We build small conveyors and dispensing machines, and want one drive for the whole range. We need a brushless planetary gearmotor with its control electronics inside, complete and ready to plug in.

1. Volume: 20,000 a year.
2. Supply: 12 V, within 10 percent, drawing no more than 14.4 W at the continuous load.
3. Speed: the motor runs free at about 4,300 rpm on 12 V. The reduction is 51 to 1, because our controllers count motor pulses.
4. Load: 0.74 N m continuously, at 75 rpm on 12 V, and 4.9 N m for moments. It must start from rest under load, in either direction.
5. Size: 36 mm in diameter, with nothing standing outside that. No more than 105 mm behind the mounting face, leads not counted.
6. Mass: 400 g at most.
7. Mounting: our plates have a 22 mm bore for a pilot 2 mm high, and four M3 screws on a 28 mm circle that need 6 mm of thread.
8. Shaft: our pulleys fit an 8 mm shaft with a flat 15 mm long, 7 mm across. It stands 20 mm beyond the pilot and carries a pulley or wheel of up to 2 kg, anywhere along it.
9. Connection: our socket takes a keyed five-way plug at 3 mm pitch, for 12 V, ground, speed command (PWM, 20 to 30 kHz), direction, and speed pulses back. The harness must arrive finished and tested.
10. Jams: goods do get stuck. A blocked drive must protect itself without help from our controller.
11. Surroundings: dry indoor air, 0 to 40 °C, mounted in any attitude, never oiled by the user.
12. Repair: our workshop must be able to change the electrical half separately, with hand tools.

**Design reasoning**

### What the loads ask of each stage

The peak of 4.9 N m sizes the teeth, pins and shaft. The continuous 0.74 N m sizes the winding. Grease drags most at light load, so I assume 60 percent gearbox efficiency at the continuous load and 80 percent at the peak. The motor then has to give 0.74 / (50.9 × 0.6) = 24 mN m continuously and 4.9 / (50.9 × 0.8) = 120 mN m for moments.

A 2 kg wheel at the very tip of the shaft is the worst side load that the brief names. The output bearings' middles are 6 mm apart and the tip is 22.5 mm before the front one, so the front bearing carries 19.6 × 28.5 / 6 = 93 N.

### Three small reductions in one ring

Two stages would be shorter, but each would need a ratio of 7.1. The screws that hold the housing together run through the ring's wall on a 30 mm circle, which leaves room for a ring gear of 23 mm pitch diameter. Its sun would then be only 3.75 mm on the pitch circle, with roots at about 2.5 mm in module 0.5. That is smaller than the 3.175 mm motor shaft it has to sit on.

Three equal stages of 1 + 46/17 = 3.706 give 50.9 to 1. The sun has 17 teeth, the planets 14 and the ring 46. Because 17 + 46 divides by three, three planets stand evenly. One broached tooth form serves all stages, and the ring is the same at both ends, so it can't be fitted the wrong way round. The 14-tooth planets would be undercut at standard proportions, so they get a profile shift of 0.3.

Each of the two inner carriers is one piece with the next stage's sun. They have no bearings and centre themselves in their meshes, which helps three planets to share the load.

### Carrying 4.9 N m to the pulley

Each output pin takes 4,900 / (3 × 8) = 204 N. The planet's middle lies 3.4 mm from where the carrier grips the pin, below a 0.2 mm countersink, so a 3.012 mm pin bends at 204 × 3.4 / 2.68 = 259 MPa. Hardened bearing steel takes that easily. The last planets are 6 mm wide and the others 4.5 mm, since the torque falls with each stage toward the motor.

A separate carrier pressed on the 8 mm shaft is the obvious cheap joint. Over 3.5 mm of length it would need 2 × 4,900 / (0.12 × π × 8² × 3.5) = 116 MPa of pressure just to hold the peak, with pin holes 2.5 mm away that the press would distort. I make shaft and carrier one piece of 42CrMo4. Leaving out notch effects, its weakest section in torsion is the flat: 0.9 × 4,900 / 3.99³ = 69 MPa. Even tripled by a notch that is 207 MPa, where quenched and tempered 42CrMo4 yields in shear at over 370.

The ring's reaction passes to the flange by friction. Four M3 screws at 1.2 N m pull about 2,000 N each, and 8,000 N × 0.125 × 15 mm = 15 N m, three times the peak.

Four flats on the ring's outside, 27.5 mm across, save weight and leave 1.47 mm of wall over the tooth roots. At the peak each output planet pushes the ring with 4,900 × 46 / 63 / (3 × 11.5) = 104 N along its teeth's circle and 38 N outward. Taken as a free ring of that wall all round, only as wide as the 6 mm planets, it bends at (0.19 × 38 × 13 + 104 × 1.5 / 2) / 2.18 = 79 MPa, leaving out notch effects. 42CrMo4 takes that easily.

### Two bearings in an 8.5 mm flange

Two shielded 8 × 16 × 5 bearings stand either side of a 0.9 mm shoulder, the front one partly inside the pilot. A 1 mm ring separates their inner rings. As it is wider than the shoulder, tightening the inner rings together can't pinch the balls. The inner rings are pressed on the shaft and the outer rings slide in the flange. The carrier's hub and a circlip with a shim hold the shaft both ways.

### A motor that starts under load

Sensing rotor position from the winding's own voltage would save parts, but at rest there is no such voltage, and the brief wants a start under load. Three Hall latches under the board therefore read the magnet. The magnet ring is 25 mm long in a 22 mm stack, and its extra 3 mm reaches toward them.

The stator has six slots and 44 laminations, and the rotor four poles, with 0.4 mm of air between stator bore and rotor sleeve. Thirty-two turns of 0.5 mm wire a tooth should give 26 mN m an ampere and 0.9 ohm with the bridge. At 0.74 N m that means 24.2 / 26 + 0.14 = 1.07 A, or 12.8 W. On 12 V the motor then turns at (12 − 0.96) / 0.026 = 425 rad/s, which is 80 rpm at the output; on a low 10.8 V supply the same sum gives 71 rpm.

The stack stops by its rear face on a shoulder in the steel tube, so the spread in its height doesn't move the board behind it.

### Board, heat and five leads

The round board sits on posts of the rear coil former, and the winding ends are soldered to it through four pins. A silicone pad leads the transistors' heat to a rib in the aluminium rear cap.

The plug is 15.85 mm wide and the grommet 12.4 mm, so a finished harness could not be threaded through a closed hole that fits the grommet. The cap has a notch open to its rim instead, and is laid over the leads. A key on the former passes the board and enters the cap, so both fit one way only.

The board limits driving current to 4.8 A. Blocked for 2 s, winding and bridge take 4.8² × 0.9 × 2 = 41 J, mostly in the 15 g of copper that carries current, which warms by about 7 K. A supervisor then switches off. A thermistor switches the bridge off at 105 °C without firmware.

### How 20,000 a year shapes the pieces

- Front shield and rear cap: die-cast A380 with draft, finish turned on their rims, spigots and seats.
- Flange and adapter: turned 6061. In steel they would add about 65 g.
- Ring housing: 42CrMo4 tube, turned, broached right through and induction hardened. Its four flats are milled last, so that the hardening heat meets an even wall. The stepped ends, wider than the tooth roots, centre the flange and the adapter.
- Planets: 180,000 a year, moulded from steel powder and sintered. The sun carriers are pressed and sintered, with all teeth on one side.
- Pins: headed from wire, hardened and ground.
- Laminations: 880,000 a year from a progressive die, bonded by their own varnish.
- Coil formers: glass-filled nylon from two-part moulds.

Bearings, magnet, circlip, screws, wire, slot film and plug are bought.

### Building it, and opening it again

The harness is soldered to the tested board, and the board to the wound stator, all in the open. The stator goes into the tube from the front, harness first. Rotor, front shield, pinion, rear bearing and cap follow, and the motor is tested before the adapter is screwed on.

The gearbox is filled shaft down, from output to input. The motor is lowered and turned until the pinion meshes, and four long screws from the front close it.

### Check against the brief

- Input power: at the continuous load 12.8 W on 12 V, and 1.07 × 13.2 = 14.1 W on the highest supply, by estimate. That is close to the limit, and a magnet 50 K warmer, some 6 percent weaker, would make it 1.13 × 13.2 = 14.9 W. On a high supply the firmware must therefore hold the bridge to 12 V on average; to be tested.
- Free speed and ratio: about 4,360 rpm by estimate, to be tested. The ratio is 50.89 to 1, met as a nominal 51; a controller that counts output turns must use the exact figure, (63/17)³, and whether the customer's can is still to be asked.
- Continuous load: about 80 rpm at 0.74 N m on 12 V, and 71 rpm on the lowest supply, by estimate; to be tested, with the temperature.
- Peak 4.9 N m: shaft, output pins and screw joint carry it by the sums above. The teeth of every stage, and the assumed 80 percent on which reaching it depends, are to be tested. The motor needs 120 / 26 + 0.14 = 4.76 A for it, so the 4.8 A limit leaves nothing for a warm magnet: it must be raised, and the heat of a jam worked out again.
- Start from rest under load, either way: the Hall latches allow it; to be tested with the firmware.
- Size: 95 mm behind the face with the grommet, met; 36 mm in diameter, met: 36 mm is the upper limit for every housing piece, since the general tolerance of 0.3 mm either way would let them reach 36.3 mm, with the motor tube's paint on top. The tube is turned to 35.9 mm at most, and its paint may add 0.05 mm a side: 35.9 + 0.1 = 36 mm.
- Mass: 390 g by estimate, not yet shown to be met. The 10 g to spare must cover grease and the board's components, which have to be added to the sum. Gearbox housing, output shaft, sun carriers, planets, motor case with stator, and rotor add up to 119 + 27 + 22 + 12 + 166 + 44 = 390 g. With a plain round ring of some 122 g it would be 442 g, 42 g too many. I keep the steel for its teeth, and the four flats between the screws, short of both end faces, take off 4 × 67.5 × 24.5 = 6,600 mm³, or 52 g. That costs one more operation. Whether the ring stays round through hardening and milling is to be tested, and the first drives must be weighed.
- Mounting face and shaft: met but for one millimetre, with 6.2 mm of thread and 20 mm of shaft beyond the pilot. The circlip takes the first 1 mm of that, so a pulley can't sit right against the pilot. The brief wants it anywhere along the shaft, so this stays open until the customer has answered.
- 2 kg wheel: 93 N on the front bearing at the worst place, where bearings of this size are rated at over 500 N static; met for its weight. Belt pull isn't given, and comes on top; the customer must name it before release.
- Plug and finished harness: met, with five keyed ways at 3 mm pitch. The socket's make and contact order aren't given, and must be known before harnesses are ordered. The signals need the firmware; to be tested.
- Jams: current limit and thermistor are in hardware, but the supervisor's firmware isn't written; to be tested.
- Surroundings: grease is held by bearing shields and close spigots, without seals; to be tested, also at 0 °C. The continuous load leaves 12.8 − 6.2 = 6.6 W as heat; whether the winding then stays below 105 °C in air of 40 °C must be worked out.
- Repair: met, with four screws. Their heads lie under the customer's plate, so the drive comes off the machine first, and it must be opened shaft down because the rear thrust plate lies loose.
- Volume: the processes suit 20,000 a year; no capacity has been booked.

Two limits remain. There is no holding brake, and electrical braking is held to about 3.1 N m. Pulleys must be clamped on, not hammered: a push along the shaft goes through the front bearing and should stay under 125 N, a quarter of its static rating. The driver chip's pin assignment must also be confirmed before boards are ordered; the model doesn't have it.

design.py (build123d, millimetres) builds the pieces and their assembly, and ends with product, the parts list, where each made piece names the folder of its shop programs. Its other words: bodies: what moves as one, the first standing still; joins: how the copies of a body hold; joints: a tree, each at 0 in the pose drawn; flexible: thin and springy; couples: gears, screws, belts and cables; cables: drawn only; order: each copy with the way it comes from, and how far; show: about six seconds of the product at work; stands: false if it is held, hung or bolted down; mounted: what a wall, door or bench holds; set: formed after fitting; in_place: wound, tied or threaded where it sits; yearly: how many are made in a year; spec: the ratings, loads, sizes and flows of such a product; drives: what moves each axis; tools: tool points with their payload; tolerances: datums, sizes and fits that matter, by piece. Part 1 of 2:

FILE: design.py
"""36 mm brushless planetary gearmotor: 12 V, built-in driver, three stages, 50.9 to 1.

Every round piece is built about its own z axis, with +z toward the rear of the motor.
Stations (names that end in _AT) are measured rearward from the mounting face.
"""
import math

from build123d import *


# ---- Outside
BODY_D = 36
FLANGE_L, RING_L, ADAPTER_L = 8.5, 28.5, 6.5
SHIELD_RIM, TUBE_L, CAP_RIM = 2, 46, 2
RING_AT = FLANGE_L
ADAPTER_AT = RING_AT + RING_L
SHIELD_AT = ADAPTER_AT + ADAPTER_L
TUBE_AT = SHIELD_AT + SHIELD_RIM
CAP_AT = TUBE_AT + TUBE_L
REAR_AT = CAP_AT + CAP_RIM
EDGE = 0.3  # chamfer of rims, spigots and seats
SEAM_EDGE = 0.15  # chamfer where a black and a bright piece meet
REAR_EDGE = 0.5
SPIGOT_PLAY = 0.02  # on the diameter: the three registers that centre the gears are close slip fits in H7 bores

PILOT_D, PILOT_H = 21.98, 2
MOUNT_CIRCLE, MOUNT_ANGLE = 28, 45
M3, M3_PITCH, M3_CORE, M3_CLEAR = 3, 0.5, 2.5, 3.4
MOUNT_THREAD, MOUNT_DRILL, DRILL_POINT = 6.2, 7, 140  # depths
SCREW_CIRCLE, SCREWS = 30, 4
POCKET_W, POCKET_DEPTH = 6, 4
SUNK_HEAD_D, SUNK_HEAD_H = 5.5, 1.65  # ISO 7046 M3
SUNK_HEAD_RIM = SUNK_HEAD_H - (SUNK_HEAD_D - M3) / 2
CROSS_L, CROSS_W, CROSS_DEPTH = 3, 0.7, 1.3  # the heads' recess
POCKET_SINK_D = 5.6  # the countersink in a pocket's floor
HOUSING_SCREW_L = 40

# ---- Output shaft and its bearings
SHAFT_D, SHAFT_END_D, SHAFT_OUT = 8, 7.98, 22
FLAT_L, FLAT_ACROSS, FLAT_RUN_OUT, FLAT_ANGLE = 15, 7, 1, 168
BEARING_D, BEARING_W, BEARING_INNER, BEARING_LAND = 16, 5, 10.6, 14.4  # 688ZZ
SEAT_D = BEARING_D  # H6: the outer rings slide in, and only the turning inner rings are tight
BEARING_GAP, BEARING_RECESS, RACE_R = 0.04, 0.25, 0.5  # between the rings; shield below the faces; raceway
SHOULDER_D, SHOULDER_W = 14.4, 0.9  # between the outer rings
DISTANCE_T = 1  # a ring between the inner rings: wider than the shoulder, so that the balls are never pinched
FRONT_BEARING_AT = -PILOT_H
SHOULDER_AT = FRONT_BEARING_AT + BEARING_W
REAR_BEARING_AT = SHOULDER_AT + DISTANCE_T
HUB_AT = REAR_BEARING_AT + BEARING_W
SHIM_D, SHIM_T = 10, 0.2  # its thickness is picked to fill the room behind the circlip
CLIP_T, CLIP_LUG, CLIP_BACK, CLIP_EYE, CLIP_LUG_W, CLIP_GAP = 0.8, 3.2, 1.5, 1.2, 2.4, 1.8  # DIN 471 8 x 0.8
GROOVE_D, GROOVE_W = 7.6, 0.9  # DIN 471
CLIP_ANGLE = 120
SHIM_AT = FRONT_BEARING_AT - SHIM_T
RELIEF_D = 7.7  # the grinding wheel's run-out before the hub, as wide as the circlip's groove
SPIGOT_D, SPIGOT_H = 25, 1  # flange and adapter in the ring
CARRIER_ROOM_D = 23

# ---- Gearing: three equal stages in one ring
MODULE, PRESSURE_ANGLE = 0.5, 20
SUN_TEETH, PLANET_TEETH, RING_TEETH, PLANETS = 17, 14, 46, 3
SUN_SHIFT, PLANET_SHIFT = 0.25, 0.3
THINNING = 0.04  # each tooth: 0.08 of backlash a mesh
SUN_TIP_D, PLANET_TIP_D, RING_TIP_D = 9.7, 8.25, 22.6
PIN_CIRCLE = MODULE * (RING_TEETH - PLANET_TEETH)
STAGE_RATIO = 1 + RING_TEETH / SUN_TEETH
PIN_D, PIN_HOLE_D, PLANET_BORE = 3.012, 3, 3.06  # the pins are ground oversize: tighter than a stock dowel
PIN_L, OUTPUT_PIN_L = 7.7, 9.7
PLANET_W, OUTPUT_PLANET_W = 4.5, 6
END_PLAY = 0.2  # at each face of a planet
CARRIER_D, SUN_BORE = 22, 3
CARRIER_T, OUTPUT_CARRIER_T = PIN_L - PLANET_W - END_PLAY, OUTPUT_PIN_L - OUTPUT_PLANET_W - END_PLAY
HUB_D, HUB_H = 10.4, 0.5
WASHER_D, WASHER_T, WASHER_BORE = 21.5, 0.2, 9.9
OUTPUT_CARRIER_AT = HUB_AT + HUB_H
SECOND_CARRIER_AT = OUTPUT_CARRIER_AT + OUTPUT_PIN_L + END_PLAY + WASHER_T
FIRST_CARRIER_AT = SECOND_CARRIER_AT + PIN_L + END_PLAY + WASHER_T
THRUST_AT = FIRST_CARRIER_AT + PIN_L + END_PLAY
SUN_SHORT = 0.1  # a sun ends so far short of its planets' front faces
SECOND_SUN_L, FIRST_SUN_L = (w + END_PLAY + WASHER_T - SUN_SHORT for w in (OUTPUT_PLANET_W, PLANET_W))
RING_STEP = ADAPTER_AT - THRUST_AT  # the same at both ends: the ring fits either way round
RING_TURN = 45  # of its first screw hole, and the tooth gap in line with it
RING_FLATS, RING_LAND = 27.5, 2  # across the four flats that lighten the ring between its screws; the full round left at each end
THRUST_D, THRUST_T, THRUST_BORE = 24.8, 0.3, 10.6
PINION_W, PINION_BORE, PINION_GAP = 5.5, 3.165, 0.6
PINION_AT = FIRST_CARRIER_AT + CARRIER_T + PINION_GAP

# ---- Motor face
MOTOR_PILOT_D, MOTOR_PILOT_H, ADAPTER_BORE, ADAPTER_SEAT = 13, 2.5, 11, 2.8
MOTOR_SCREW_SPAN, MOTOR_SCREW_L, MOTOR_SCREW_ANGLE = 18, 12, 45
COUNTERSINK_D = 6.7  # puts the heads 0.2 under the adapter's face

# ---- Motor case
TUBE_BORE, TUBE_STOCK_BORE = 33.5, 33
CASE_SPIGOT_D, CASE_SPIGOT_L, CASE_ROOM_D = 33.55, 3, 30.4  # pressed into the tube
CAST_DRAFT, CAST_FILLET = 3, 0.5
SHIELD_WALL, SHIELD_BOSS_D, LIP_BORE = 3, 6.4, 7.6
TIP_ROOM_D, TIP_ROOM_DEPTH = 3.5, 1.2  # in the shield, for the housing screws' tips
CAP_BOSS_D = 13
CAP_PILOT_D, CAP_SPIGOT_L = 33.4, 5.5  # the cap's spigot slides in first, and is turned onto the stator's key before it grips
CAP_SEAT_L = CAP_SPIGOT_L + 1
KEY_ANGLE, KEY_FROM, KEY_TO, KEY_W, KEY_TIP, KEY_PLAY, KEYWAY_L = 330, 14.7, 16.25, 3, 0.6, 0.3, 5.1
RIB_L, RIB_W = 19, 3  # carries the transistors' heat to the cap

# ---- Stator: six slots
SLOTS, FIRST_TOOTH = 6, 30
STACK_END, LAMINATIONS, LAMINATION_T = 75.5, 44, 0.5  # its rear face stops in the tube, so its height doesn't move the board
STACK_L = LAMINATIONS * LAMINATION_T  # gauged to within 0.25, by a sheet more or less
STACK_AT = STACK_END - STACK_L
STACK_D, STATOR_BORE = 33.44, 16.8
TOOTH_W, TOOTH_ROOT, SLOT_FLOOR, SLOT_ROOF, SLOT_MOUTH, SLOT_R = 3.8, 14.4, 9.35, 14.75, 2, 0.25
FORMER_D, FORMER_BORE, FORMER_T, MOULD_DRAFT = 32.4, 17.4, 1, 0.5
LINER_T, LINER_PLAY, LINER_MOUTH, LINER_L = 0.25, 0.02, 2.6, STACK_L - 0.3  # polyester film, folded to the slot
LINING, BACK_LINING = 0.3, 1.25  # how far the formers overhang a slot's sides and its back
TONGUE_WING, TONGUE_L = 1, 2.5  # six tongues in the backs of the slots centre and clock each former
GUARD_T, GUARD_H, GUARD_PLAY, INNER_GUARD_W, OUTER_GUARD_W = 1, 4.2, 0.15, 4.6, 7.6
COIL_FROM, COIL_TO, COIL_BUILD, COIL_LIFT, COIL_R = 9.9, 13.15, 3, 0.15, 1.4
TURNS, WIRE_D = 32, 0.54  # 0.5 mm copper with its enamel; 26 mN m an ampere, and 0.9 ohm with the bridge
POST_CIRCLE, PEG_ANGLES, POST_D, POST_H = 29.2, (30, 150, 210), 2.4, 5.5
PEG_D, STAKE_D, STAKE_H = 1.4, 2.3, 0.5
TERMINAL_CIRCLE, PHASE_ANGLES, STAR_ANGLE = 29.8, (64, 90, 116), 240  # pins for the three phases and the star point
TERMINAL_ANGLES = (*PHASE_ANGLES, STAR_ANGLE)
TERMINAL_D, TERMINAL_L, TERMINAL_GRIP, TERMINAL_SEAT_D = 0.8, 7.5, 2.2, 0.78
TERMINAL_BOSS_D, TERMINAL_BOSS_H, WRAP_ROOM = 2.5, 3, 2.8  # the wire is wrapped on the pin between its boss and the board

# ---- Rotor: four poles
ROTOR_SHAFT_D = 3.175  # 1/8 inch
CORE_AT, CORE_L, CORE_D = STACK_AT, 25, 10.95
CORE_BORE, CORE_LAND, SLIDING_BORE = 3.15, 6, 3.2  # only the land at the rear grips, so the thin shaft takes 3 kN at most in the press
MAGNET_BORE, MAGNET_D, SLEEVE_D, SLEEVE_T = 11, 15.5, 16, 0.2
SPACER_D, SPACER_L = 5, 7
R2_D, R2_W, R2_INNER, R2_LAND = 9.525, 3.967, 5.2, 8  # R2ZZ
R2_SEAT_D = 9.535  # the outer rings slide, so that the wave washer preloads both bearings
R2_FRONT_AT = CORE_AT - SPACER_L - R2_W
R2_REAR_AT = CORE_AT + CORE_L + SPACER_L
ROTOR_SHAFT_L = 58.5
WAVE_D, WAVE_BORE, WAVE_T, WAVE_H = 9.3, 7.8, 0.1, 0.8  # free height 1.3
CAP_SEAT = R2_REAR_AT + R2_W + WAVE_H - CAP_AT
SMALL_EDGE = 0.2

# ---- Driver board, leads and what lies behind the board
BOARD_D, BOARD_BORE, BOARD_T, PEG_HOLE_D, TERMINAL_HOLE_D, ROUTER_R = 32.4, 6.4, 1.6, 1.6, 1.1, 0.5
BOARD_AT = STACK_END + POST_H
LEADS, LEAD_PITCH, LEAD_ROW, LEAD_D, LEAD_HOLE_D = 5, 2.2, -13.6, 1.3, 1
LEAD_SPOTS = [((k - (LEADS - 1) / 2) * LEAD_PITCH, LEAD_ROW) for k in range(LEADS)]
HALL_CIRCLE, BRIDGE_ROW, BRIDGE_PITCH = 13.6, 9.5, 6.4
PAD_L, PAD_W, PAD_T, PAD_SQUEEZE = 19, 3.2, 2.5, 0.6
TRANSISTOR_H = 0.9  # with its solder
PAD_AT = BOARD_AT + BOARD_T + TRANSISTOR_H
RIB_H = CAP_AT - (PAD_AT + PAD_T - PAD_SQUEEZE)
DISC_D, DISC_BORE, DISC_T, DISC_TOP = 29, 14, 0.25, 4
GROMMET_WALL, GROMMET_R, GRIP_D = 1.8, 1.2, 1.2  # from a lead's middle to its faces; its corners; its holes squeeze the leads
GROMMET_W = (LEADS - 1) * LEAD_PITCH + 2 * GROMMET_WALL
GROMMET_FOOT, GROMMET_PROUD, GROMMET_SQUEEZE = CAP_AT - BOARD_AT - BOARD_T, 1.5, 0.25
LEDGE, GROMMET_EDGE = 0.8, 0.5  # under the cap's floor; the lead-in at its top
PLUG_PITCH, PLUG_W, PLUG_H, PLUG_L, SILO_W, SILO_L = 3, 15.85, 4.4, 7.4, 2.5, 6.6  # Micro-Fit 3.0
PLUG_SPOT, PLUG_HEADING = (REAR_AT + 24, 38), 60


# ---- Sketches and selections that several pieces share
def polar(r, degrees):
    return r * math.cos(math.radians(degrees)), r * math.sin(math.radians(degrees))


def rims(part, *circles):
    """The round edges about the z axis that have these (diameter, z)."""
    found = part.edges().filter_by(GeomType.CIRCLE)
    return [e for e in found for d, z in circles if abs(2 * e.radius - d) < 1e-4 and (e.arc_center - Vector(0, 0, z)).length < 1e-4]


def half_section(*corners):
    """A sketch to revolve about z, from (diameter, z) corners."""
    with BuildSketch(Plane.XZ) as section:
        with BuildLine():
            Polyline([(d / 2, z) for d, z in corners], close=True)
        make_face()
    return section.sketch


def flank_angle(teeth, shift, thinning, r):
    """Half the angle, in degrees, that an involute tooth spans at radius r."""
    involute = lambda a: math.tan(a) - a
    pressure, pitch_r = math.radians(PRESSURE_ANGLE), MODULE * teeth / 2
    thickness = MODULE * (math.pi / 2 + 2 * shift * math.tan(pressure)) - thinning
    return math.degrees(thickness / (2 * pitch_r) + involute(pressure) - involute(math.acos(min(1, pitch_r * math.cos(pressure) / r))))


def gear_outline(teeth, shift, tip_d, first_tooth):
    """Involute spur teeth with fully rounded roots."""
    pitch_r, step = MODULE * teeth / 2, 360 / teeth
    base_r, root_r = pitch_r * math.cos(math.radians(PRESSURE_ANGLE)), pitch_r - MODULE * (1.25 - shift)
    radii = [base_r + (tip_d / 2 - base_r) * f for f in (0, 0.08, 0.3, 0.62, 1)]
    flank = lambda middle, side: [polar(r, middle + side * flank_angle(teeth, shift, THINNING, r)) for r in radii]
    with BuildSketch() as outline:
        with BuildLine():
            for middle in (first_tooth + k * step for k in range(teeth)):
                rising, falling = flank(middle, -1), flank(middle, 1)
                Spline(rising)
                ThreePointArc(rising[-1], polar(tip_d / 2, middle), falling[-1])
                Spline(falling[::-1])
                ThreePointArc(falling[0], polar(root_r, middle + step / 2), flank(middle + step, -1)[0])
        make_face()
    return outline.sketch


def sun_outline():
    return gear_outline(SUN_TEETH, SUN_SHIFT, SUN_TIP_D, 180 / SUN_TEETH)


def ring_gap(middle):
    """One gap of the ring's teeth: three points up a flank, the root, three points down the other."""
    root_r = MODULE * (RING_TEETH / 2 + 1.25 + PLANET_SHIFT)
    radii = [RING_TIP_D / 2 + (root_r - 0.1 - RING_TIP_D / 2) * f for f in (0, 0.45, 1)]
    flank = lambda side: [polar(r, middle + side * flank_angle(RING_TEETH, PLANET_SHIFT, -THINNING, r)) for r in radii]
    return [*flank(-1), polar(root_r, middle), *flank(1)[::-1]]


def ring_outline():
    step = 360 / RING_TEETH
    with BuildSketch() as outline:
        with BuildLine():
            for k in range(RING_TEETH):
                gap = ring_gap(RING_TURN + k * step)
                for i in (0, 2, 4):
                    ThreePointArc(gap[i:i + 3])
                ThreePointArc(gap[-1], polar(RING_TIP_D / 2, RING_TURN + (k + 0.5) * step), ring_gap(RING_TURN + (k + 1) * step)[0])
        make_face()
    return outline.sketch


def slot_corners(inset, mouth, back=None):
    """Half a stator slot that lies along +x, from the mouth to the yoke; inset: the lining's thickness, and back: that at the yoke."""
    c, s = polar(1, 180 / SLOTS)
    side, root, floor, roof = TOOTH_W / 2 + inset, TOOTH_ROOT - (back or inset), SLOT_FLOOR + inset, SLOT_ROOF - (back or inset)
    return [(floor, mouth / 2), (floor, (floor * s - side) / c), (root * c + side * s, root * s - side * c), (roof, (root - roof * c) / s)]


def mirrored(half):
    return [(x, -y) for x, y in half] + half[::-1]


def open_slot(inset, mouth, back=None):
    """A whole slot, with its mouth run out into the bore."""
    return mirrored([(STATOR_BORE / 2 - 1, mouth / 2), *slot_corners(inset, mouth, back)])


def on_circle(diameter, angles):
    return [Pos(*polar(diameter / 2, a)) * Rot(0, 0, a) for a in angles]


def lead_notch(grow):
    """The grommet's outline round the row of leads, run out past the rim."""
    with BuildSketch() as notch:
        with Locations((0, LEAD_ROW + GROMMET_WALL + grow)):
            RectangleRounded(GROMMET_W + 2 * grow, BODY_D / 3, GROMMET_R, align=(Align.CENTER, Align.MAX))
    return notch.sketch


# ---- Gearbox
def make_output_flange():
    spigot_d, spigot_end = SPIGOT_D - SPIGOT_PLAY, FLANGE_L + SPIGOT_H
    with BuildPart() as flange:
        revolve(half_section((SEAT_D, -PILOT_H), (PILOT_D, -PILOT_H), (PILOT_D, 0), (BODY_D, 0), (BODY_D, FLANGE_L), (spigot_d, FLANGE_L),
                             (spigot_d, spigot_end), (CARRIER_ROOM_D, spigot_end), (CARRIER_ROOM_D, HUB_AT), (SEAT_D, HUB_AT), (SEAT_D, SHOULDER_AT + SHOULDER_W),
                             (SHOULDER_D, SHOULDER_AT + SHOULDER_W), (SHOULDER_D, SHOULDER_AT), (SEAT_D, SHOULDER_AT)), Axis.Z)
        chamfer(rims(flange, (SEAT_D, -PILOT_H), (PILOT_D, -PILOT_H), (BODY_D, 0), (SEAT_D, HUB_AT)), EDGE)
        chamfer(rims(flange, (spigot_d, spigot_end)), SMALL_EDGE)
        chamfer(rims(flange, (BODY_D, FLANGE_L)), SEAM_EDGE)
        with BuildSketch():  # pockets for the screw heads, open to the rim
            with PolarLocations(BODY_D / 2, SCREWS):
                SlotCenterToCenter(BODY_D - SCREW_CIRCLE, POCKET_W)
        extrude(amount=POCKET_DEPTH, mode=Mode.SUBTRACT)
        clearance = revolve(half_section((0, POCKET_DEPTH), (POCKET_SINK_D, POCKET_DEPTH), (M3_CLEAR, POCKET_DEPTH + (POCKET_SINK_D - M3_CLEAR) / 2),
                                         (M3_CLEAR, spigot_end), (0, spigot_end)), Axis.Z, mode=Mode.PRIVATE)
        with PolarLocations(SCREW_CIRCLE / 2, SCREWS):
            add(clearance, mode=Mode.SUBTRACT)
        point = M3_CORE / 2 / math.tan(math.radians(DRILL_POINT / 2))
        tapped = revolve(half_section((0, 0), (M3, 0), (M3, MOUNT_THREAD), (M3_CORE, MOUNT_THREAD), (M3_CORE, MOUNT_DRILL), (0, MOUNT_DRILL + point)), Axis.Z, mode=Mode.PRIVATE)
        with PolarLocations(MOUNT_CIRCLE / 2, SCREWS, MOUNT_ANGLE):
            add(tapped, mode=Mode.SUBTRACT)
    return flange.part


def make_ring_housing():
    with BuildPart() as ring:
        revolve(half_section((SPIGOT_D, 0), (BODY_D, 0), (BODY_D, RING_L), (SPIGOT_D, RING_L), (SPIGOT_D, RING_L - RING_STEP),
                             (RING_TIP_D - 1, RING_L - RING_STEP), (RING_TIP_D - 1, RING_STEP), (SPIGOT_D, RING_STEP)), Axis.Z)
        chamfer(rims(ring, (BODY_D, 0), (BODY_D, RING_L)), SEAM_EDGE)
        chamfer(rims(ring, (SPIGOT_D, 0), (SPIGOT_D, RING_L)), EDGE)
        with BuildSketch(Plane.XY.offset(RING_LAND)):  # all that lies outside the four flats
            Rectangle(2 * BODY_D, 2 * BODY_D)
            Rectangle(RING_FLATS, RING_FLATS, mode=Mode.SUBTRACT)
        extrude(amount=RING_L - 2 * RING_LAND, mode=Mode.SUBTRACT)
        extrude(ring_outline(), RING_L, mode=Mode.SUBTRACT)  # broached teeth
        with PolarLocations(SCREW_CIRCLE / 2, SCREWS, RING_TURN):
            Hole(M3_CLEAR / 2)
    return ring.part


def make_adapter():
    spigot_d, seat = SPIGOT_D - SPIGOT_PLAY, ADAPTER_L - ADAPTER_SEAT
    with BuildPart() as adapter:
        revolve(half_section((ADAPTER_BORE, -SPIGOT_H), (spigot_d, -SPIGOT_H), (spigot_d, 0), (BODY_D, 0), (BODY_D, ADAPTER_L),
                             (MOTOR_PILOT_D, ADAPTER_L), (MOTOR_PILOT_D, seat), (ADAPTER_BORE, seat)), Axis.Z)
        chamfer(rims(adapter, (BODY_D, ADAPTER_L), (MOTOR_PILOT_D, ADAPTER_L)), EDGE)
        chamfer(rims(adapter, (spigot_d, -SPIGOT_H)), SMALL_EDGE)
        chamfer(rims(adapter, (BODY_D, 0)), SEAM_EDGE)
        with PolarLocations(SCREW_CIRCLE / 2, SCREWS):
            Hole(M3 / 2)  # tapped for the housing screws
        with Locations(Plane.XY.offset(-SPIGOT_H).rotated((180, 0, 0))):
            with PolarLocations(MOTOR_SCREW_SPAN / 2, 2, -MOTOR_SCREW_ANGLE):
                CounterSinkHole(M3_CLEAR / 2, COUNTERSINK_D / 2, counter_sink_angle=90)
    return adapter.part


def make_output_shaft():
    """One piece with the last stage's planet carrier"""
    end, relief = OUTPUT_CARRIER_AT + OUTPUT_CARRIER_T, HUB_AT - GROOVE_W
    with BuildPart() as shaft:
        revolve(half_section((0, -SHAFT_OUT), (SHAFT_END_D, -SHAFT_OUT), (SHAFT_END_D, SHIM_AT - GROOVE_W), (GROOVE_D, SHIM_AT - GROOVE_W), (GROOVE_D, SHIM_AT),
                             (SHAFT_D, SHIM_AT), (SHAFT_D, relief), (RELIEF_D, relief), (RELIEF_D, HUB_AT), (HUB_D, HUB_AT), (HUB_D + 2 * HUB_H, OUTPUT_CARRIER_AT),
                             (CARRIER_D, OUTPUT_CARRIER_AT), (CARRIER_D, end), (0, end)), Axis.Z)
        chamfer(rims(shaft, (SHAFT_END_D, -SHAFT_OUT), (CARRIER_D, end)), EDGE)
        with BuildSketch(Plane.XZ):  # the flat and its run-out
            with Locations((FLAT_ACROSS - SHAFT_END_D / 2, FLAT_L + FLAT_RUN_OUT - SHAFT_OUT)):
                RectangleRounded(SHAFT_D, 2 * FLAT_L, FLAT_RUN_OUT, align=(Align.MIN, Align.MAX))
        extrude(amount=SHAFT_D, both=True, mode=Mode.SUBTRACT)
        with Locations(Plane.XY.offset(end)):
            with PolarLocations(PIN_CIRCLE / 2, PLANETS, -FLAT_ANGLE):
                CounterSinkHole(PIN_HOLE_D / 2, PIN_HOLE_D / 2 + SMALL_EDGE, counter_sink_angle=90)
    return shaft.part


def sun_carrier(sun_length):
    """A planet carrier that is one piece with the next stage's sun."""
    with BuildPart() as carrier:
        with BuildSketch():
            Circle(CARRIER_D / 2)
        extrude(amount=CARRIER_T)
        extrude(sun_outline(), sun_length, dir=(0, 0, -1))
        Hole(SUN_BORE / 2)  # holds grease
        with PolarLocations(PIN_CIRCLE / 2, PLANETS):
            Hole(PIN_HOLE_D / 2)
    return carrier.part


def make_first_carrier():
    return sun_carrier(FIRST_SUN_L)


def make_second_carrier():
    return sun_carrier(SECOND_SUN_L)


def planet_gear(width):
    with BuildPart() as planet:
        extrude(gear_outline(PLANET_TEETH, PLANET_SHIFT, PLANET_TIP_D, 0), width, dir=(0, 0, 1))
        Hole(PLANET_BORE / 2)
    return planet.part


def make_planet_gear():
    return planet_gear(PLANET_W)


def make_output_planet_gear():
    return planet_gear(OUTPUT_PLANET_W)


def chamfered_pin(d, length, edge):
    with BuildPart() as pin:
        Cylinder(d / 2, length, align=(Align.CENTER, Align.CENTER, Align.MIN))
        chamfer(rims(pin, (d, 0), (d, length)), edge)
    return pin.part


def make_planet_pin():
    return chamfered_pin(PIN_D, PIN_L, EDGE)


def make_output_planet_pin():
    return chamfered_pin(PIN_D, OUTPUT_PIN_L, EDGE)


def make_pinion():
    with BuildPart() as pinion:
        extrude(sun_outline(), PINION_W, dir=(0, 0, 1))
        revolve(half_section((SUN_TIP_D - 2 * EDGE, 0), (SUN_TIP_D + 2 * EDGE, 0), (SUN_TIP_D + 2 * EDGE, 2 * EDGE)), Axis.Z, mode=Mode.SUBTRACT)  # leads into the planets
        Hole(PINION_BORE / 2)
        chamfer(rims(pinion, (PINION_BORE, 0), (PINION_BORE, PINION_W)), EDGE)
    return pinion.part


def plain_ring(outside, bore, length):
    with BuildPart() as ring:
        with BuildSketch():
            Circle(outside / 2)
            Circle(bore / 2, mode=Mode.SUBTRACT)
        extrude(amount=length)
    return ring.part


def make_stage_washer():
    return plain_ring(WASHER_D, WASHER_BORE, WASHER_T)


def make_thrust_plate():
    """The first planets' rear running face: a plain hard washer, shut in between the ring's step and the adapter's spigot."""
    return plain_ring(THRUST_D, THRUST_BORE, THRUST_T)


# ---- Motor
def make_motor_tube():
    shoulder, cap_seat = STACK_END - TUBE_AT, TUBE_L - CAP_SEAT_L  # the stack comes from the front and stops on the shoulder
    with BuildPart() as tube:
        revolve(half_section((TUBE_BORE, 0), (BODY_D, 0), (BODY_D, TUBE_L), (TUBE_BORE, TUBE_L), (TUBE_BORE, cap_seat), (TUBE_STOCK_BORE, cap_seat),
                             (TUBE_STOCK_BORE, shoulder), (TUBE_BORE, shoulder)), Axis.Z)
        chamfer(rims(tube, (BODY_D, 0), (BODY_D, TUBE_L)), SEAM_EDGE)
        chamfer(rims(tube, (TUBE_BORE, 0), (TUBE_BORE, TUBE_L)), EDGE)
    return tube.part


def shield_room():
    """The cast hollow behind the front shield's wall, round two screw bosses."""
    with BuildPart() as room:
        with BuildSketch(Plane.XY.offset(SHIELD_WALL)):
            Circle(CASE_ROOM_D / 2)
        extrude(amount=CASE_SPIGOT_L + 1, taper=-CAST_DRAFT)
        fillet(rims(room, (CASE_ROOM_D, SHIELD_WALL)), CAST_FILLET)
        with BuildSketch(Plane.XY.offset(SHIELD_WALL)):
            with PolarLocations(MOTOR_SCREW_SPAN / 2, 2, MOTOR_SCREW_ANGLE):
                Circle(SHIELD_BOSS_D / 2)
        extrude(amount=SHIELD_RIM + CASE_SPIGOT_L - SHIELD_WALL, taper=CAST_DRAFT, mode=Mode.SUBTRACT)
        fillet(room.faces().sort_by(Axis.Z)[0].inner_wires().edges(), CAST_FILLET)
    return room.part


def make_front_shield():
    pilot_d, end, lip = MOTOR_PILOT_D - SPIGOT_PLAY, SHIELD_RIM + CASE_SPIGOT_L, R2_FRONT_AT - SHIELD_AT
    with BuildPart() as shield:
        revolve(half_section((LIP_BORE, -MOTOR_PILOT_H), (pilot_d, -MOTOR_PILOT_H), (pilot_d, 0), (BODY_D, 0), (BODY_D, SHIELD_RIM), (CASE_SPIGOT_D, SHIELD_RIM),
                             (CASE_SPIGOT_D, end), (R2_SEAT_D, end), (R2_SEAT_D, lip), (LIP_BORE, lip)), Axis.Z)
        add(shield_room(), mode=Mode.SUBTRACT)
        chamfer(rims(shield, (pilot_d, -MOTOR_PILOT_H), (BODY_D, 0), (CASE_SPIGOT_D, end), (R2_SEAT_D, SHIELD_WALL)), EDGE)
        with PolarLocations(MOTOR_SCREW_SPAN / 2, 2, MOTOR_SCREW_ANGLE):
            Hole(M3 / 2)  # tapped for the motor screws
        with BuildSketch():
            with PolarLocations(SCREW_CIRCLE / 2, SCREWS):
                Circle(TIP_ROOM_D / 2)
        extrude(amount=TIP_ROOM_DEPTH, mode=Mode.SUBTRACT)
    return shield.part


def cap_room():
    """The cast hollow before the rear cap's floor, round the bearing boss and the rib that takes the board's heat."""
    floor = Plane.XY.rotated((0, 180, 0))
    with BuildPart() as room:
        with BuildSketch(floor):
            Circle(CASE_ROOM_D / 2)
        extrude(amount=RIB_H + 1, taper=-CAST_DRAFT)
        with BuildSketch(floor):
            Circle(CAP_BOSS_D / 2)
            with Locations((0, BRIDGE_ROW)):
                SlotOverall(RIB_L, RIB_W)
        extrude(amount=RIB_H, taper=CAST_DRAFT / 2, mode=Mode.SUBTRACT)
        fillet(room.faces().sort_by(Axis.Z)[-1].edges(), CAST_FILLET)
    return room.part


def cap_notches():
    """The grommet's notch, open to the rim so that the finished harness is laid in from the side, and the keyway in the spigot."""
    with BuildPart() as notches:
        with BuildSketch(Plane.XY.rotated((0, 180, 0)).offset(-CAP_RIM - 1)):
            add(lead_notch(-GROMMET_SQUEEZE))
        extrude(amount=CAP_RIM + RIB_H + 2, taper=-CAST_DRAFT)
        with BuildSketch(Plane.XY.rotated((0, 180, 0)).offset(CAP_SPIGOT_L - KEYWAY_L)):
            with PolarLocations(TUBE_BORE / 2, 1, 180 - KEY_ANGLE):
                Rectangle(2 * KEY_W, KEY_W)
        extrude(amount=RIB_H + 1, taper=-CAST_DRAFT)
    return notches.part


def make_rear_cap():
    with BuildPart() as cap:
        revolve(half_section((0, CAP_RIM), (BODY_D, CAP_RIM), (BODY_D, 0), (CASE_SPIGOT_D, 0), (CASE_SPIGOT_D, EDGE - CASE_SPIGOT_L), (CAP_PILOT_D, -CASE_SPIGOT_L),
                             (CAP_PILOT_D, -CAP_SPIGOT_L), (CASE_ROOM_D, -CAP_SPIGOT_L), (CASE_ROOM_D, -RIB_H), (0, -RIB_H)), Axis.Z)
        add(cap_room(), mode=Mode.SUBTRACT)
        revolve(half_section((0, 0), (LIP_BORE, 0), (LIP_BORE, CAP_SEAT), (R2_SEAT_D, CAP_SEAT), (R2_SEAT_D, -RIB_H), (0, -RIB_H)), Axis.Z, mode=Mode.SUBTRACT)
        chamfer(rims(cap, (BODY_D, CAP_RIM)), REAR_EDGE)
        chamfer(rims(cap, (CAP_PILOT_D, -CAP_SPIGOT_L), (R2_SEAT_D, -RIB_H)), EDGE)
        add(cap_notches(), mode=Mode.SUBTRACT)
    return cap.part


def punched_slot():
    with BuildSketch() as slot:
        Polygon(*open_slot(0, SLOT_MOUTH), align=None)
        fillet([v for v in slot.vertices() if abs(v.Y) > SLOT_MOUTH], SLOT_R)
    return slot.sketch


def make_lamination():
    with BuildPart() as lamination:
        with BuildSketch():
            Circle(STACK_D / 2)
            Circle(STATOR_BORE / 2, mode=Mode.SUBTRACT)
            with PolarLocations(0, SLOTS):
                add(punched_slot(), mode=Mode.SUBTRACT)
        extrude(amount=LAMINATION_T)
    return lamination.part


def make_front_former():
    """An end plate on z = 0 with guards for the end turns above it and six tongues below."""
    inner, outer = (Vector(slot_corners(LINING, SLOT_MOUTH, back)[-1]) for back in (BACK_LINING, LINING))
    wing = Vector(polar(TONGUE_WING, 90 + 180 / SLOTS))
    tongue = [(p.X, p.Y) for p in (inner, inner + wing, outer + wing, outer)]
    with BuildPart() as former:
        with BuildSketch():
            Circle(FORMER_D / 2)
            Circle(FORMER_BORE / 2, mode=Mode.SUBTRACT)
            with PolarLocations(0, SLOTS):
                Polygon(*open_slot(LINING, SLOT_MOUTH + 2 * GUARD_PLAY, BACK_LINING), align=None, mode=Mode.SUBTRACT)
        extrude(amount=FORMER_T)
        with BuildSketch():
            with PolarLocations(0, SLOTS):
                Polygon(*mirrored(tongue), align=None)
        extrude(amount=TONGUE_L, dir=(0, 0, -1), taper=MOULD_DRAFT)
        with BuildSketch(Plane.XY.offset(FORMER_T)):
            with PolarLocations(COIL_FROM - GUARD_PLAY - GUARD_T / 2, SLOTS, FIRST_TOOTH):
                Rectangle(GUARD_T, INNER_GUARD_W)
            with PolarLocations(COIL_TO + GUARD_PLAY + GUARD_T / 2, SLOTS, FIRST_TOOTH):
                Rectangle(GUARD_T, OUTER_GUARD_W)
        extrude(amount=GUARD_H - FORMER_T, taper=MOULD_DRAFT)
    return former.part


def moulded_rear_former(peg_length=BOARD_T + STAKE_H * (STAKE_D / PEG_D) ** 2):
    """With four posts for the board, three pegs that are still straight, bosses for the terminal pins, and the key that clocks board and cap."""
    key_h = CAP_AT - STACK_END - (CAP_SPIGOT_L - KEYWAY_L) - KEY_PLAY
    with BuildPart() as former:
        add(make_front_former())
        with BuildSketch(Plane.XY.offset(FORMER_T)):
            with Locations(on_circle(POST_CIRCLE, (*PEG_ANGLES, KEY_ANGLE))):
                Circle(POST_D / 2)
        extrude(amount=POST_H - FORMER_T, taper=MOULD_DRAFT)
        with BuildSketch(Plane.XY.offset(POST_H)):
            with Locations(on_circle(POST_CIRCLE, PEG_ANGLES)):
                Circle(PEG_D / 2)
        extrude(amount=peg_length)
        with BuildSketch(Plane.XY.offset(FORMER_T)):
            with Locations(on_circle(TERMINAL_CIRCLE, TERMINAL_ANGLES)):
                Circle(TERMINAL_BOSS_D / 2)
        extrude(amount=TERMINAL_BOSS_H - FORMER_T, taper=MOULD_DRAFT)
        with BuildSketch(Plane.XY.offset(TERMINAL_BOSS_H)):  # a gap in the guard beside the middle pin
            with Locations(on_circle(TERMINAL_CIRCLE, PHASE_ANGLES[1:2])):
                Rectangle(2 * WRAP_ROOM, WRAP_ROOM)
        extrude(amount=POST_H, taper=-MOULD_DRAFT, mode=Mode.SUBTRACT)
        with BuildSketch(Plane.XY.offset(TERMINAL_BOSS_H)):
            with Locations(on_circle(TERMINAL_CIRCLE, TERMINAL_ANGLES)):
                Circle(TERMINAL_SEAT_D / 2)
        extrude(amount=-TERMINAL_GRIP, mode=Mode.SUBTRACT)
        with BuildSketch():
            with Locations(on_circle(KEY_FROM + KEY_TO, [KEY_ANGLE])):
                Rectangle(KEY_TO - KEY_FROM, KEY_W)
        extrude(amount=key_h, taper=MOULD_DRAFT)
        chamfer(former.faces().sort_by(Axis.Z)[-1].edges().sort_by(SortBy.LENGTH)[:2], KEY_TIP)
    return former.part


def make_rear_former():
    with BuildPart() as former:
        add(moulded_rear_former(BOARD_T))
        with BuildSketch(Plane.XY.offset(POST_H + BOARD_T)):  # the pegs are heat-staked over the board
            with Locations(on_circle(POST_CIRCLE, PEG_ANGLES)):
                Circle(STAKE_D / 2)
        extrude(amount=STAKE_H)
    return former.part


def make_coil():
    """The winding of a tooth that lies along +x, about the middle of the stack."""
    width, length = TOOTH_W + 2 * LINING, STACK_L + 2 * (FORMER_T + COIL_LIFT)
    with BuildPart() as coil:
        with BuildSketch(Plane.YZ.offset(COIL_FROM)):
            RectangleRounded(width + 2 * COIL_BUILD, length + 2 * COIL_BUILD, COIL_BUILD + COIL_LIFT)
            RectangleRounded(width, length, COIL_LIFT, mode=Mode.SUBTRACT)
        extrude(amount=COIL_TO - COIL_FROM)
        fillet([e for f in coil.faces().filter_by(Axis.X) for e in f.outer_wire().edges()], COIL_R)
    return coil.part


def make_rotor_shaft():
    return chamfered_pin(ROTOR_SHAFT_D, ROTOR_SHAFT_L, EDGE)


def make_rotor_core():
    with BuildPart() as core:
        revolve(half_section((SLIDING_BORE, 0), (CORE_D, 0), (CORE_D, CORE_L), (CORE_BORE, CORE_L), (CORE_BORE, CORE_L - CORE_LAND), (SLIDING_BORE, CORE_L - CORE_LAND - EDGE)), Axis.Z)
        chamfer(rims(core, (CORE_D, 0), (CORE_D, CORE_L), (SLIDING_BORE, 0), (CORE_BORE, CORE_L)), EDGE)
    return core.part


def make_rotor_sleeve():
    return plain_ring(SLEEVE_D, SLEEVE_D - 2 * SLEEVE_T, CORE_L)


def make_rotor_spacer():
    return plain_ring(SPACER_D, SLIDING_BORE, SPACER_L)


def make_driver_board():
    with BuildPart() as board:
        add(plain_ring(BOARD_D, BOARD_BORE, BOARD_T))
        with BuildSketch():  # the former's key passes here, so the board fits one way only
            with Locations(on_circle(2 * KEY_FROM - KEY_PLAY, [KEY_ANGLE])):
                RectangleRounded(2 * KEY_W, KEY_W + 2 * KEY_PLAY, ROUTER_R, align=(Align.MIN, Align.CENTER))
        extrude(amount=BOARD_T, mode=Mode.SUBTRACT)
        with Locations(on_circle(POST_CIRCLE, PEG_ANGLES)):
            Hole(PEG_HOLE_D / 2)
        with Locations(on_circle(TERMINAL_CIRCLE, TERMINAL_ANGLES)):
            Hole(TERMINAL_HOLE_D / 2)
        with Locations(LEAD_SPOTS):
            Hole(LEAD_HOLE_D / 2)
    return board.part


def make_thermal_pad():
    with BuildPart() as pad:
        with BuildSketch():
            RectangleRounded(PAD_L, PAD_W, 1)
        extrude(amount=PAD_T)
    return pad.part


def make_insulating_disc():
    """Self-adhesive film on the cap's floor, open toward the rib and notched for the grommet."""
    with BuildPart() as disc:
        with BuildSketch() as flat:
            Circle(DISC_D / 2)
            Circle(DISC_BORE / 2, mode=Mode.SUBTRACT)
            with Locations((0, DISC_TOP)):
                Rectangle(DISC_D, DISC_D, align=(Align.CENTER, Align.MIN), mode=Mode.SUBTRACT)
            add(lead_notch(LEDGE + KEY_PLAY), mode=Mode.SUBTRACT)
        extrude(amount=DISC_T)
    return disc.part


def make_grommet():
    """Holds the five leads in a row over their holes; it stands on the board, and the cap shuts it in. z = 0 is the cap's floor."""
    with BuildPart() as grommet:
        with BuildSketch() as neck:
            add(lead_notch(0))
            Circle(TUBE_BORE / 2, mode=Mode.INTERSECT)
        extrude(amount=CAP_RIM + GROMMET_PROUD)
        chamfer(grommet.faces().sort_by(Axis.Z)[-1].edges(), GROMMET_EDGE)
        with BuildSketch():
            add(neck.sketch)
            with Locations((0, LEDGE)):
                add(lead_notch(0))
            Circle(TUBE_BORE / 2, mode=Mode.INTERSECT)
        extrude(amount=-GROMMET_FOOT)
        with Locations(LEAD_SPOTS):
            Hole(GRIP_D / 2)
    return grommet.part


# ---- Bought parts
def sunk_screw(length):
    with BuildPart() as screw:
        revolve(half_section((0, -length), (M3, -length), (M3, -SUNK_HEAD_H), (SUNK_HEAD_D, -SUNK_HEAD_RIM), (SUNK_HEAD_D, 0), (0, 0)), Axis.Z)
        chamfer(rims(screw, (M3, -length)), EDGE)
        with BuildSketch():
            Rectangle(CROSS_L, CROSS_W)
            Rectangle(CROSS_W, CROSS_L)
        extrude(amount=-CROSS_DEPTH, mode=Mode.SUBTRACT)
    return screw.part


def make_housing_screw():
    return sunk_screw(HOUSING_SCREW_L)


def make_motor_screw():
    return sunk_screw(MOTOR_SCREW_L)


def outer_ring(outside, land, inner, width):
    bore = inner + BEARING_GAP
    with BuildPart() as ring:
        revolve(half_section((land, 0), (outside, 0), (outside, width), (land, width), (land, width - BEARING_RECESS), (bore, width - BEARING_RECESS),
                             (bore, BEARING_RECESS), (land, BEARING_RECESS)), Axis.Z)
        chamfer(rims(ring, (outside, 0), (outside, width)), SMALL_EDGE)
        with Locations((0, 0, width / 2)):
            Torus(inner / 2 + RACE_R / 3, RACE_R - BEARING_GAP / 2)
    return ring.part


def inner_ring(inner, bore, width):
    with BuildPart() as ring:
        add(plain_ring(inner, bore, width))
        with Locations((0, 0, width / 2)):
            Torus(inner / 2 + RACE_R / 3, RACE_R, mode=Mode.SUBTRACT)
    return ring.part


def make_output_bearing_outer():
    return outer_ring(BEARING_D, BEARING_LAND, BEARING_INNER, BEARING_W)


def make_output_bearing_inner():
    return inner_ring(BEARING_INNER, SHAFT_D, BEARING_W)


def make_rotor_bearing_outer():
    return outer_ring(R2_D, R2_LAND, R2_INNER, R2_W)


def make_rotor_bearing_inner():
    return inner_ring(R2_INNER, ROTOR_SHAFT_D, R2_W)


def make_shim_ring():
    return plain_ring(SHIM_D, SHAFT_D, SHIM_T)


def make_distance_ring():
    return plain_ring(SHIM_D, SHAFT_D, DISTANCE_T)


def make_slot_liner():
    """Lines the slot that lies along +x; both formers overhang its ends."""
    with BuildPart() as liner:
        with BuildSketch():
            for inset, mode in ((LINER_PLAY, Mode.ADD), (LINER_PLAY + LINER_T, Mode.SUBTRACT)):
                with BuildSketch(mode=mode) as wall:
                    Polygon(*mirrored(slot_corners(inset, LINER_MOUTH)[1:]), align=None)
                    fillet(wall.vertices(), 2 * LINER_T + LINER_PLAY - inset)
            with Locations((SLOT_FLOOR, 0)):
                Rectangle(LINER_MOUTH, LINER_MOUTH, mode=Mode.SUBTRACT)
        extrude(amount=LINER_L)
    return liner.part


def make_terminal_pin():
    return chamfered_pin(TERMINAL_D, TERMINAL_L, SMALL_EDGE)


def make_circlip():
    inner, across = GROOVE_D / 2, (CLIP_GAP + CLIP_LUG_W) / 2
    with BuildPart() as clip:
        with BuildSketch() as flat:
            with Locations((0, 0.2 * CLIP_BACK)):
                Circle(inner + 0.8 * CLIP_BACK)  # off centre: the ring thins toward its lugs
            with Locations((-across, -0.6 * inner), (across, -0.6 * inner)):
                Rectangle(CLIP_LUG_W, inner + CLIP_LUG, align=(Align.CENTER, Align.MAX))
            Circle(inner + CLIP_LUG, mode=Mode.INTERSECT)
            Circle(inner, mode=Mode.SUBTRACT)
            Rectangle(CLIP_GAP, inner + 2 * CLIP_LUG, align=(Align.CENTER, Align.MAX), mode=Mode.SUBTRACT)
            fillet(flat.vertices(), 0.15 * CLIP_BACK)
            down = math.sqrt((inner + CLIP_LUG - CLIP_EYE) ** 2 - across**2)
            with Locations((-across, -down), (across, -down)):
                Circle(CLIP_EYE / 2, mode=Mode.SUBTRACT)
        extrude(amount=CLIP_T)
    return clip.part


def make_magnet_ring():
    return plain_ring(MAGNET_D, MAGNET_BORE, CORE_L)


def make_wave_washer():
    lift = (WAVE_H - WAVE_T) / 2
    waved = lambda d: Edge.make_spline([(*polar(d / 2, a), lift + lift * math.cos(math.radians(3 * a))) for a in range(0, 360, 10)], periodic=True)
    with BuildPart() as washer:
        extrude(Face.make_surface_from_curves(waved(WAVE_BORE), waved(WAVE_D)), amount=WAVE_T, dir=(0, 0, 1))
    return washer.part


def make_plug():
    """Five-way keyed plug with a latch; it lies on z = 0, and the leads enter at x = 0."""
    row = Plane.YZ.shift_origin((0, 0, PLUG_H / 2))
    with BuildPart() as plug:
        Box(PLUG_L, PLUG_W, PLUG_H, align=(Align.MIN, Align.CENTER, Align.MIN))
        with BuildSketch(row.offset(PLUG_L)) as silos:
            with GridLocations(PLUG_PITCH, 0, LEADS, 1):
                Rectangle(SILO_W, SILO_W)
            chamfer(silos.vertices().group_by(Axis.Y)[0].sort_by(Axis.X)[:4], SILO_W / 4)  # the key
            with GridLocations(PLUG_PITCH, 0, LEADS, 1):
                Rectangle(SILO_W / 2.5, SILO_W / 2.5, mode=Mode.SUBTRACT)
        extrude(amount=SILO_L)
        with BuildSketch(row):
            with GridLocations(PLUG_PITCH, 0, LEADS, 1):
                Rectangle(LEAD_D + 0.5, LEAD_D + 0.5)
        extrude(amount=PLUG_L / 2, mode=Mode.SUBTRACT)
        with BuildSketch(Plane.XZ.shift_origin((0, 0, PLUG_H))):  # the latch
            Polygon((4, 0), (5.5, 0), (5.5, 1), (10, 1), (10, 0.3), (12, 1.2), (12, 1.9), (0.5, 1.9), (0.5, 1), (4, 1), align=None)
        extrude(amount=PLUG_PITCH / 2, both=True)
    return plug.part


# ---- Places: the axis lies along x, with the shaft toward -x
AXIS = Plane((0, 0, BODY_D / 2), x_dir=(0, 1, 0), z_dir=(1, 0, 0)).location
FORWARD = Rot(180, 0, 0)  # turns a piece's +z toward the shaft end
PLUG_PLACE = Pos(*PLUG_SPOT, 0) * Rot(0, 0, PLUG_HEADING)
SCREW_ANGLES = [360 / SCREWS * k for k in range(SCREWS)]
PLANET_ANGLES = [360 / PLANETS * k for k in range(PLANETS)]
PLANET_SPIN = -RING_TEETH / PLANET_TEETH  # a planet's turns on its pin for one turn of the carrier
TOOTH_ANGLES = [FIRST_TOOTH + 360 / SLOTS * k for k in range(SLOTS)]


def at(station, turn=0, radius=0, angle=0):
    """A place at a station, turned about the axis, or set off it by radius and angle."""
    return AXIS * Pos(*polar(radius, angle), station) * Rot(0, 0, turn)


def head_depth(countersink):
    """How far the top of a countersunk head lies under the face that has this countersink."""
    return (countersink - SUNK_HEAD_D) / 2 - SUNK_HEAD_RIM


def pin_places(station):
    return [at(station, 0, PIN_CIRCLE / 2, a) for a in PLANET_ANGLES]


def planet_places(station):
    return [at(station + END_PLAY, a * (1 + PLANET_SPIN), PIN_CIRCLE / 2, a) for a in PLANET_ANGLES]


if __name__ == "__main__":
    housing_screw, motor_screw = make_housing_screw(), make_motor_screw()
    output_outer, output_inner = make_output_bearing_outer(), make_output_bearing_inner()
    rotor_outer, rotor_inner = make_rotor_bearing_outer(), make_rotor_bearing_inner()
    pin, output_pin, planet, output_planet = make_planet_pin(), make_output_planet_pin(), make_planet_gear(), make_output_planet_gear()
    washer, lamination, coil, spacer = make_stage_washer(), make_lamination(), make_coil(), make_rotor_spacer()
    liner, terminal = make_slot_liner(), make_terminal_pin()
    assembly = Compound(children=[
        at(0) * make_output_flange(),  # Output flange-1
        at(RING_AT, -RING_TURN) * make_ring_housing(),  # Ring housing-1
        at(ADAPTER_AT) * make_adapter(),  # Adapter-1

        *[at(POCKET_DEPTH + head_depth(POCKET_SINK_D), 0, SCREW_CIRCLE / 2, a) * FORWARD * housing_screw for a in SCREW_ANGLES],  # Housing screw
        *[at(s) * output_outer for s in (FRONT_BEARING_AT, REAR_BEARING_AT)],  # Output bearing outer
        *[at(s) * output_inner for s in (FRONT_BEARING_AT, REAR_BEARING_AT)],  # Output bearing inner
        at(0, FLAT_ANGLE) * make_output_shaft(),  # Output shaft-1
        at(SHOULDER_AT) * make_distance_ring(),  # Distance ring-1
        at(SHIM_AT) * make_shim_ring(),  # Shim ring-1
        at(SHIM_AT - CLIP_T, CLIP_ANGLE) * make_circlip(),  # Circlip-1
        *[place * output_pin for place in pin_places(OUTPUT_CARRIER_AT)],  # Output planet pin
        *[place * output_planet for place in planet_places(OUTPUT_CARRIER_AT + OUTPUT_CARRIER_T)],  # Output planet gear
        at(SECOND_CARRIER_AT) * make_second_carrier(),  # Second carrier-1
        at(FIRST_CARRIER_AT) * make_first_carrier(),  # First carrier-1
        *[at(s - WASHER_T) * washer for s in (SECOND_CARRIER_AT, FIRST_CARRIER_AT)],  # Stage washer
        *[place * pin for s in (SECOND_CARRIER_AT, FIRST_CARRIER_AT) for place in pin_places(s)],  # Planet pin
        *[place * planet for s in (SECOND_CARRIER_AT, FIRST_CARRIER_AT) for place in planet_places(s + CARRIER_T)],  # Planet gear
        at(THRUST_AT) * make_thrust_plate(),  # Thrust plate-1
        at(PINION_AT) * make_pinion(),  # Pinion-1
        *[at(ADAPTER_AT - SPIGOT_H + head_depth(COUNTERSINK_D), 0, MOTOR_SCREW_SPAN / 2, MOTOR_SCREW_ANGLE + a) * FORWARD * motor_screw for a in (0, 180)],  # Motor screw
        at(SHIELD_AT) * make_front_shield(),  # Front shield-1
        at(TUBE_AT) * make_motor_tube(),  # Motor tube-1
        at(CAP_AT) * make_rear_cap(),  # Rear cap-1
        *[at(STACK_AT + k * LAMINATION_T) * lamination for k in range(LAMINATIONS)],  # Stator lamination
        *[at(STACK_AT + (STACK_L - LINER_L) / 2, a - FIRST_TOOTH) * liner for a in TOOTH_ANGLES],  # Slot liner
        at(STACK_AT) * FORWARD * make_front_former(),  # Front coil former-1
        at(STACK_END) * make_rear_former(),  # Rear coil former-1
        *[at(STACK_END + TERMINAL_BOSS_H - TERMINAL_GRIP, 0, TERMINAL_CIRCLE / 2, a) * terminal for a in TERMINAL_ANGLES],  # Terminal pin
        *[at(STACK_AT + STACK_L / 2, a) * coil for a in TOOTH_ANGLES],  # Stator coil
        at(PINION_AT) * make_rotor_shaft(),  # Rotor shaft-1
        at(CORE_AT) * make_rotor_core(),  # Rotor core-1
        at(CORE_AT) * make_magnet_ring(),  # Rotor magnet-1
        at(CORE_AT) * make_rotor_sleeve(),  # Rotor sleeve-1
        *[at(s) * spacer for s in (CORE_AT - SPACER_L, CORE_AT + CORE_L)],  # Rotor spacer
        *[at(s) * rotor_outer for s in (R2_FRONT_AT, R2_REAR_AT)],  # Rotor bearing outer
        *[at(s) * rotor_inner for s in (R2_FRONT_AT, R2_REAR_AT)],  # Rotor bearing inner
        at(R2_REAR_AT + R2_W) * make_wave_washer(),  # Wave washer-1
        at(BOARD_AT) * make_driver_board(),  # Driver board-1
        at(PAD_AT, 0, BRIDGE_ROW, 90) * make_thermal_pad(),  # Thermal pad-1
        at(CAP_AT - DISC_T) * make_insulating_disc(),  # Insulating disc-1
        at(CAP_AT) * make_grommet(),  # Grommet-1
        PLUG_PLACE * make_plug(),  # Plug-1
    ])


# ---- The product
def copies(piece, *numbers):
    return [f"{piece}-{n}" for n in numbers]


def spot(station, x=0, y=0):
    """A point of the product, from a station and a place in the cross-section."""
    return [station, x, BODY_D / 2 + y]


def wire(points, d=WIRE_D, finish="copper"):
    return {"d": d, "finish": finish, "through": [["frame", *p] for p in points]}


def round_stator(station, radius, angle, way=1):
    """A point on a circle about the axis, with the direction of that circle."""
    return [spot(station, *polar(radius, angle)), [0, *polar(way, angle + 90)]]


REARWARD, FRONTWARD = [1, 0, 0], [-1, 0, 0]
COIL_MIDDLE, LINK_R, WRAP_AT = (COIL_FROM + COIL_TO) / 2, 15.4, STACK_END + TERMINAL_BOSS_H + WIRE_D


def winding_end(tooth, terminal):
    """From a coil's rear end turn to the pin on which it is wrapped and soldered; a far one runs round the outside of the guards."""
    way = 1 if terminal > tooth else -1
    start, end = Vector(spot(WRAP_AT, *polar(COIL_MIDDLE + 0.5, tooth + 12 * way * (terminal != tooth)))), Vector(spot(WRAP_AT, *polar(TERMINAL_CIRCLE / 2, terminal)))
    between = [round_stator(WRAP_AT, LINK_R, a, way) for a in range(tooth + 40 * way, terminal - 10 * way, 20 * way)]
    first, last = (Vector(between[k][0]) if between else other for k, other in ((0, end), (-1, start)))
    return wire([[list(start), list((first - start).normalized())], *between, [list(end), list((end - last).normalized())]])


def coil_link(station, first, last):
    """From one coil to another, round the outside of a former's guards."""
    between = [round_stator(station, LINK_R, a) for a in range(int(first) + 40, int(last) - 39, 20)]
    return wire([round_stator(station, COIL_MIDDLE + 0.5, first + 20), *between, round_stator(station, COIL_MIDDLE + 0.5, last - 20)])


def lead(k, colour):
    x, y = LEAD_SPOTS[k]
    entry = (PLUG_PLACE * Pos(0, (k - (LEADS - 1) / 2) * PLUG_PITCH, PLUG_H / 2)).position
    heading = Vector(*polar(1, PLUG_HEADING), 0)
    return wire([[spot(BOARD_AT + BOARD_T, x, y), REARWARD], [spot(REAR_AT + GROMMET_PROUD, x, y), REARWARD],
                 [list(entry - heading * 12), list(heading)], [list(entry + heading * PLUG_L / 2), list(heading)]], LEAD_D, colour + " plastic")


def put(*names, way=None, travel=30):
    return {"put": list(names), "from": way, "travel": travel} if way else {"put": list(names)}


def sunk_screw_entry(length, finish, grams):
    thread = {"male": True, "d": M3, "pitch": M3_PITCH, "from": [0, 0, -SUNK_HEAD_H], "to": [0, 0, -length]}
    return {"bought": f"countersunk screw ISO 7046 M3 x {length}, 8.8, cross recess, with thread lock", "material": "steel", "finish": finish, "grams": grams, "threads": [thread]}


def stage_group(name, carrier, pins, washer):
    return {"group": name, "steps": [put(carrier), put(*copies("Planet pin", *pins), way=REARWARD, travel=12), put(washer, way=FRONTWARD, travel=10)]}


def round_point(d, z, angle=180):
    return [*polar(d / 2, angle), z]


def turned(d, z, size, **more):
    return {"at": round_point(d, z), "size": size, **more}


def bored(d, z, size, **more):
    return {"at": [0, 0, z], "d": d, "size": size, **more}


def faced(d, z, place, angle=180):
    return {"at": round_point(d, z, angle), "place": place}


def pin_holes(z, turn=0):
    return [{"at": round_point(PIN_CIRCLE, z, a + turn), "d": PIN_HOLE_D, "size": "JS5", "position": 0.03} for a in PLANET_ANGLES]


def drawing(datums, *features):
    """A piece's tolerances; a datum is (diameter, z) or (diameter, z, angle)."""
    return {"general": "ISO 2768-mK", **({"datums": [round_point(*datum) for datum in datums]} if datums else {}), "features": list(features)}


CASE_RIM = (BODY_D + TUBE_BORE) / 2
OUTSIDE, UNDER_PAINT = [-0.2, 0], [-0.3, -0.1]  # no housing piece may measure over 36; the tube's paint adds up to 0.05 a side
PLANET_SETS = [  # the carrier's joint, the station of its planets, and their copies
    ("output", OUTPUT_CARRIER_AT + OUTPUT_CARRIER_T + OUTPUT_PLANET_W / 2, copies("Output planet gear", 1, 2, 3)),
    ("second carrier", SECOND_CARRIER_AT + CARRIER_T + PLANET_W / 2, copies("Planet gear", 1, 2, 3)),
    ("first carrier", FIRST_CARRIER_AT + CARRIER_T + PLANET_W / 2, copies("Planet gear", 4, 5, 6)),
]
PLANET_JOINTS = [(f"{carrier} planet {k + 1}", carrier, gear, spot(station, *polar(PIN_CIRCLE / 2, PLANET_ANGLES[k])))
                 for carrier, station, gears in PLANET_SETS for k, gear in enumerate(gears)]
STACK = copies("Stator lamination", *range(1, LAMINATIONS + 1))
COILS, LINERS = (copies(piece, *range(1, SLOTS + 1)) for piece in ("Stator coil", "Slot liner"))
TERMINALS = copies("Terminal pin", *range(1, len(TERMINAL_ANGLES) + 1))
R2_NAME = "ball bearing R2ZZ 3.175 x 9.525 x 3.967, shielded"

product = {
    "name": "36 mm brushless planetary gearmotor, 12 V, 51 to 1",
    "yearly": 20000,
    "pieces": {
        "Output flange": {"folder": "output_flange", "material": "aluminium 6061-T6", "finish": "aluminium"},
        "Ring housing": {"folder": "ring_housing", "material": "alloy steel 42CrMo4", "finish": "blackened steel"},
        "Adapter": {"folder": "adapter", "material": "aluminium 6061-T6", "finish": "aluminium"},
        "Output shaft": {"folder": "output_shaft", "material": "alloy steel 42CrMo4", "finish": "blackened steel"},
        "Second carrier": {"folder": "second_carrier", "material": "sintered steel", "finish": "steel"},
        "First carrier": {"folder": "first_carrier", "material": "sintered steel", "finish": "steel"},
        "Output planet gear": {"folder": "output_planet_gear", "material": "alloy steel 42CrMo4", "finish": "steel"},
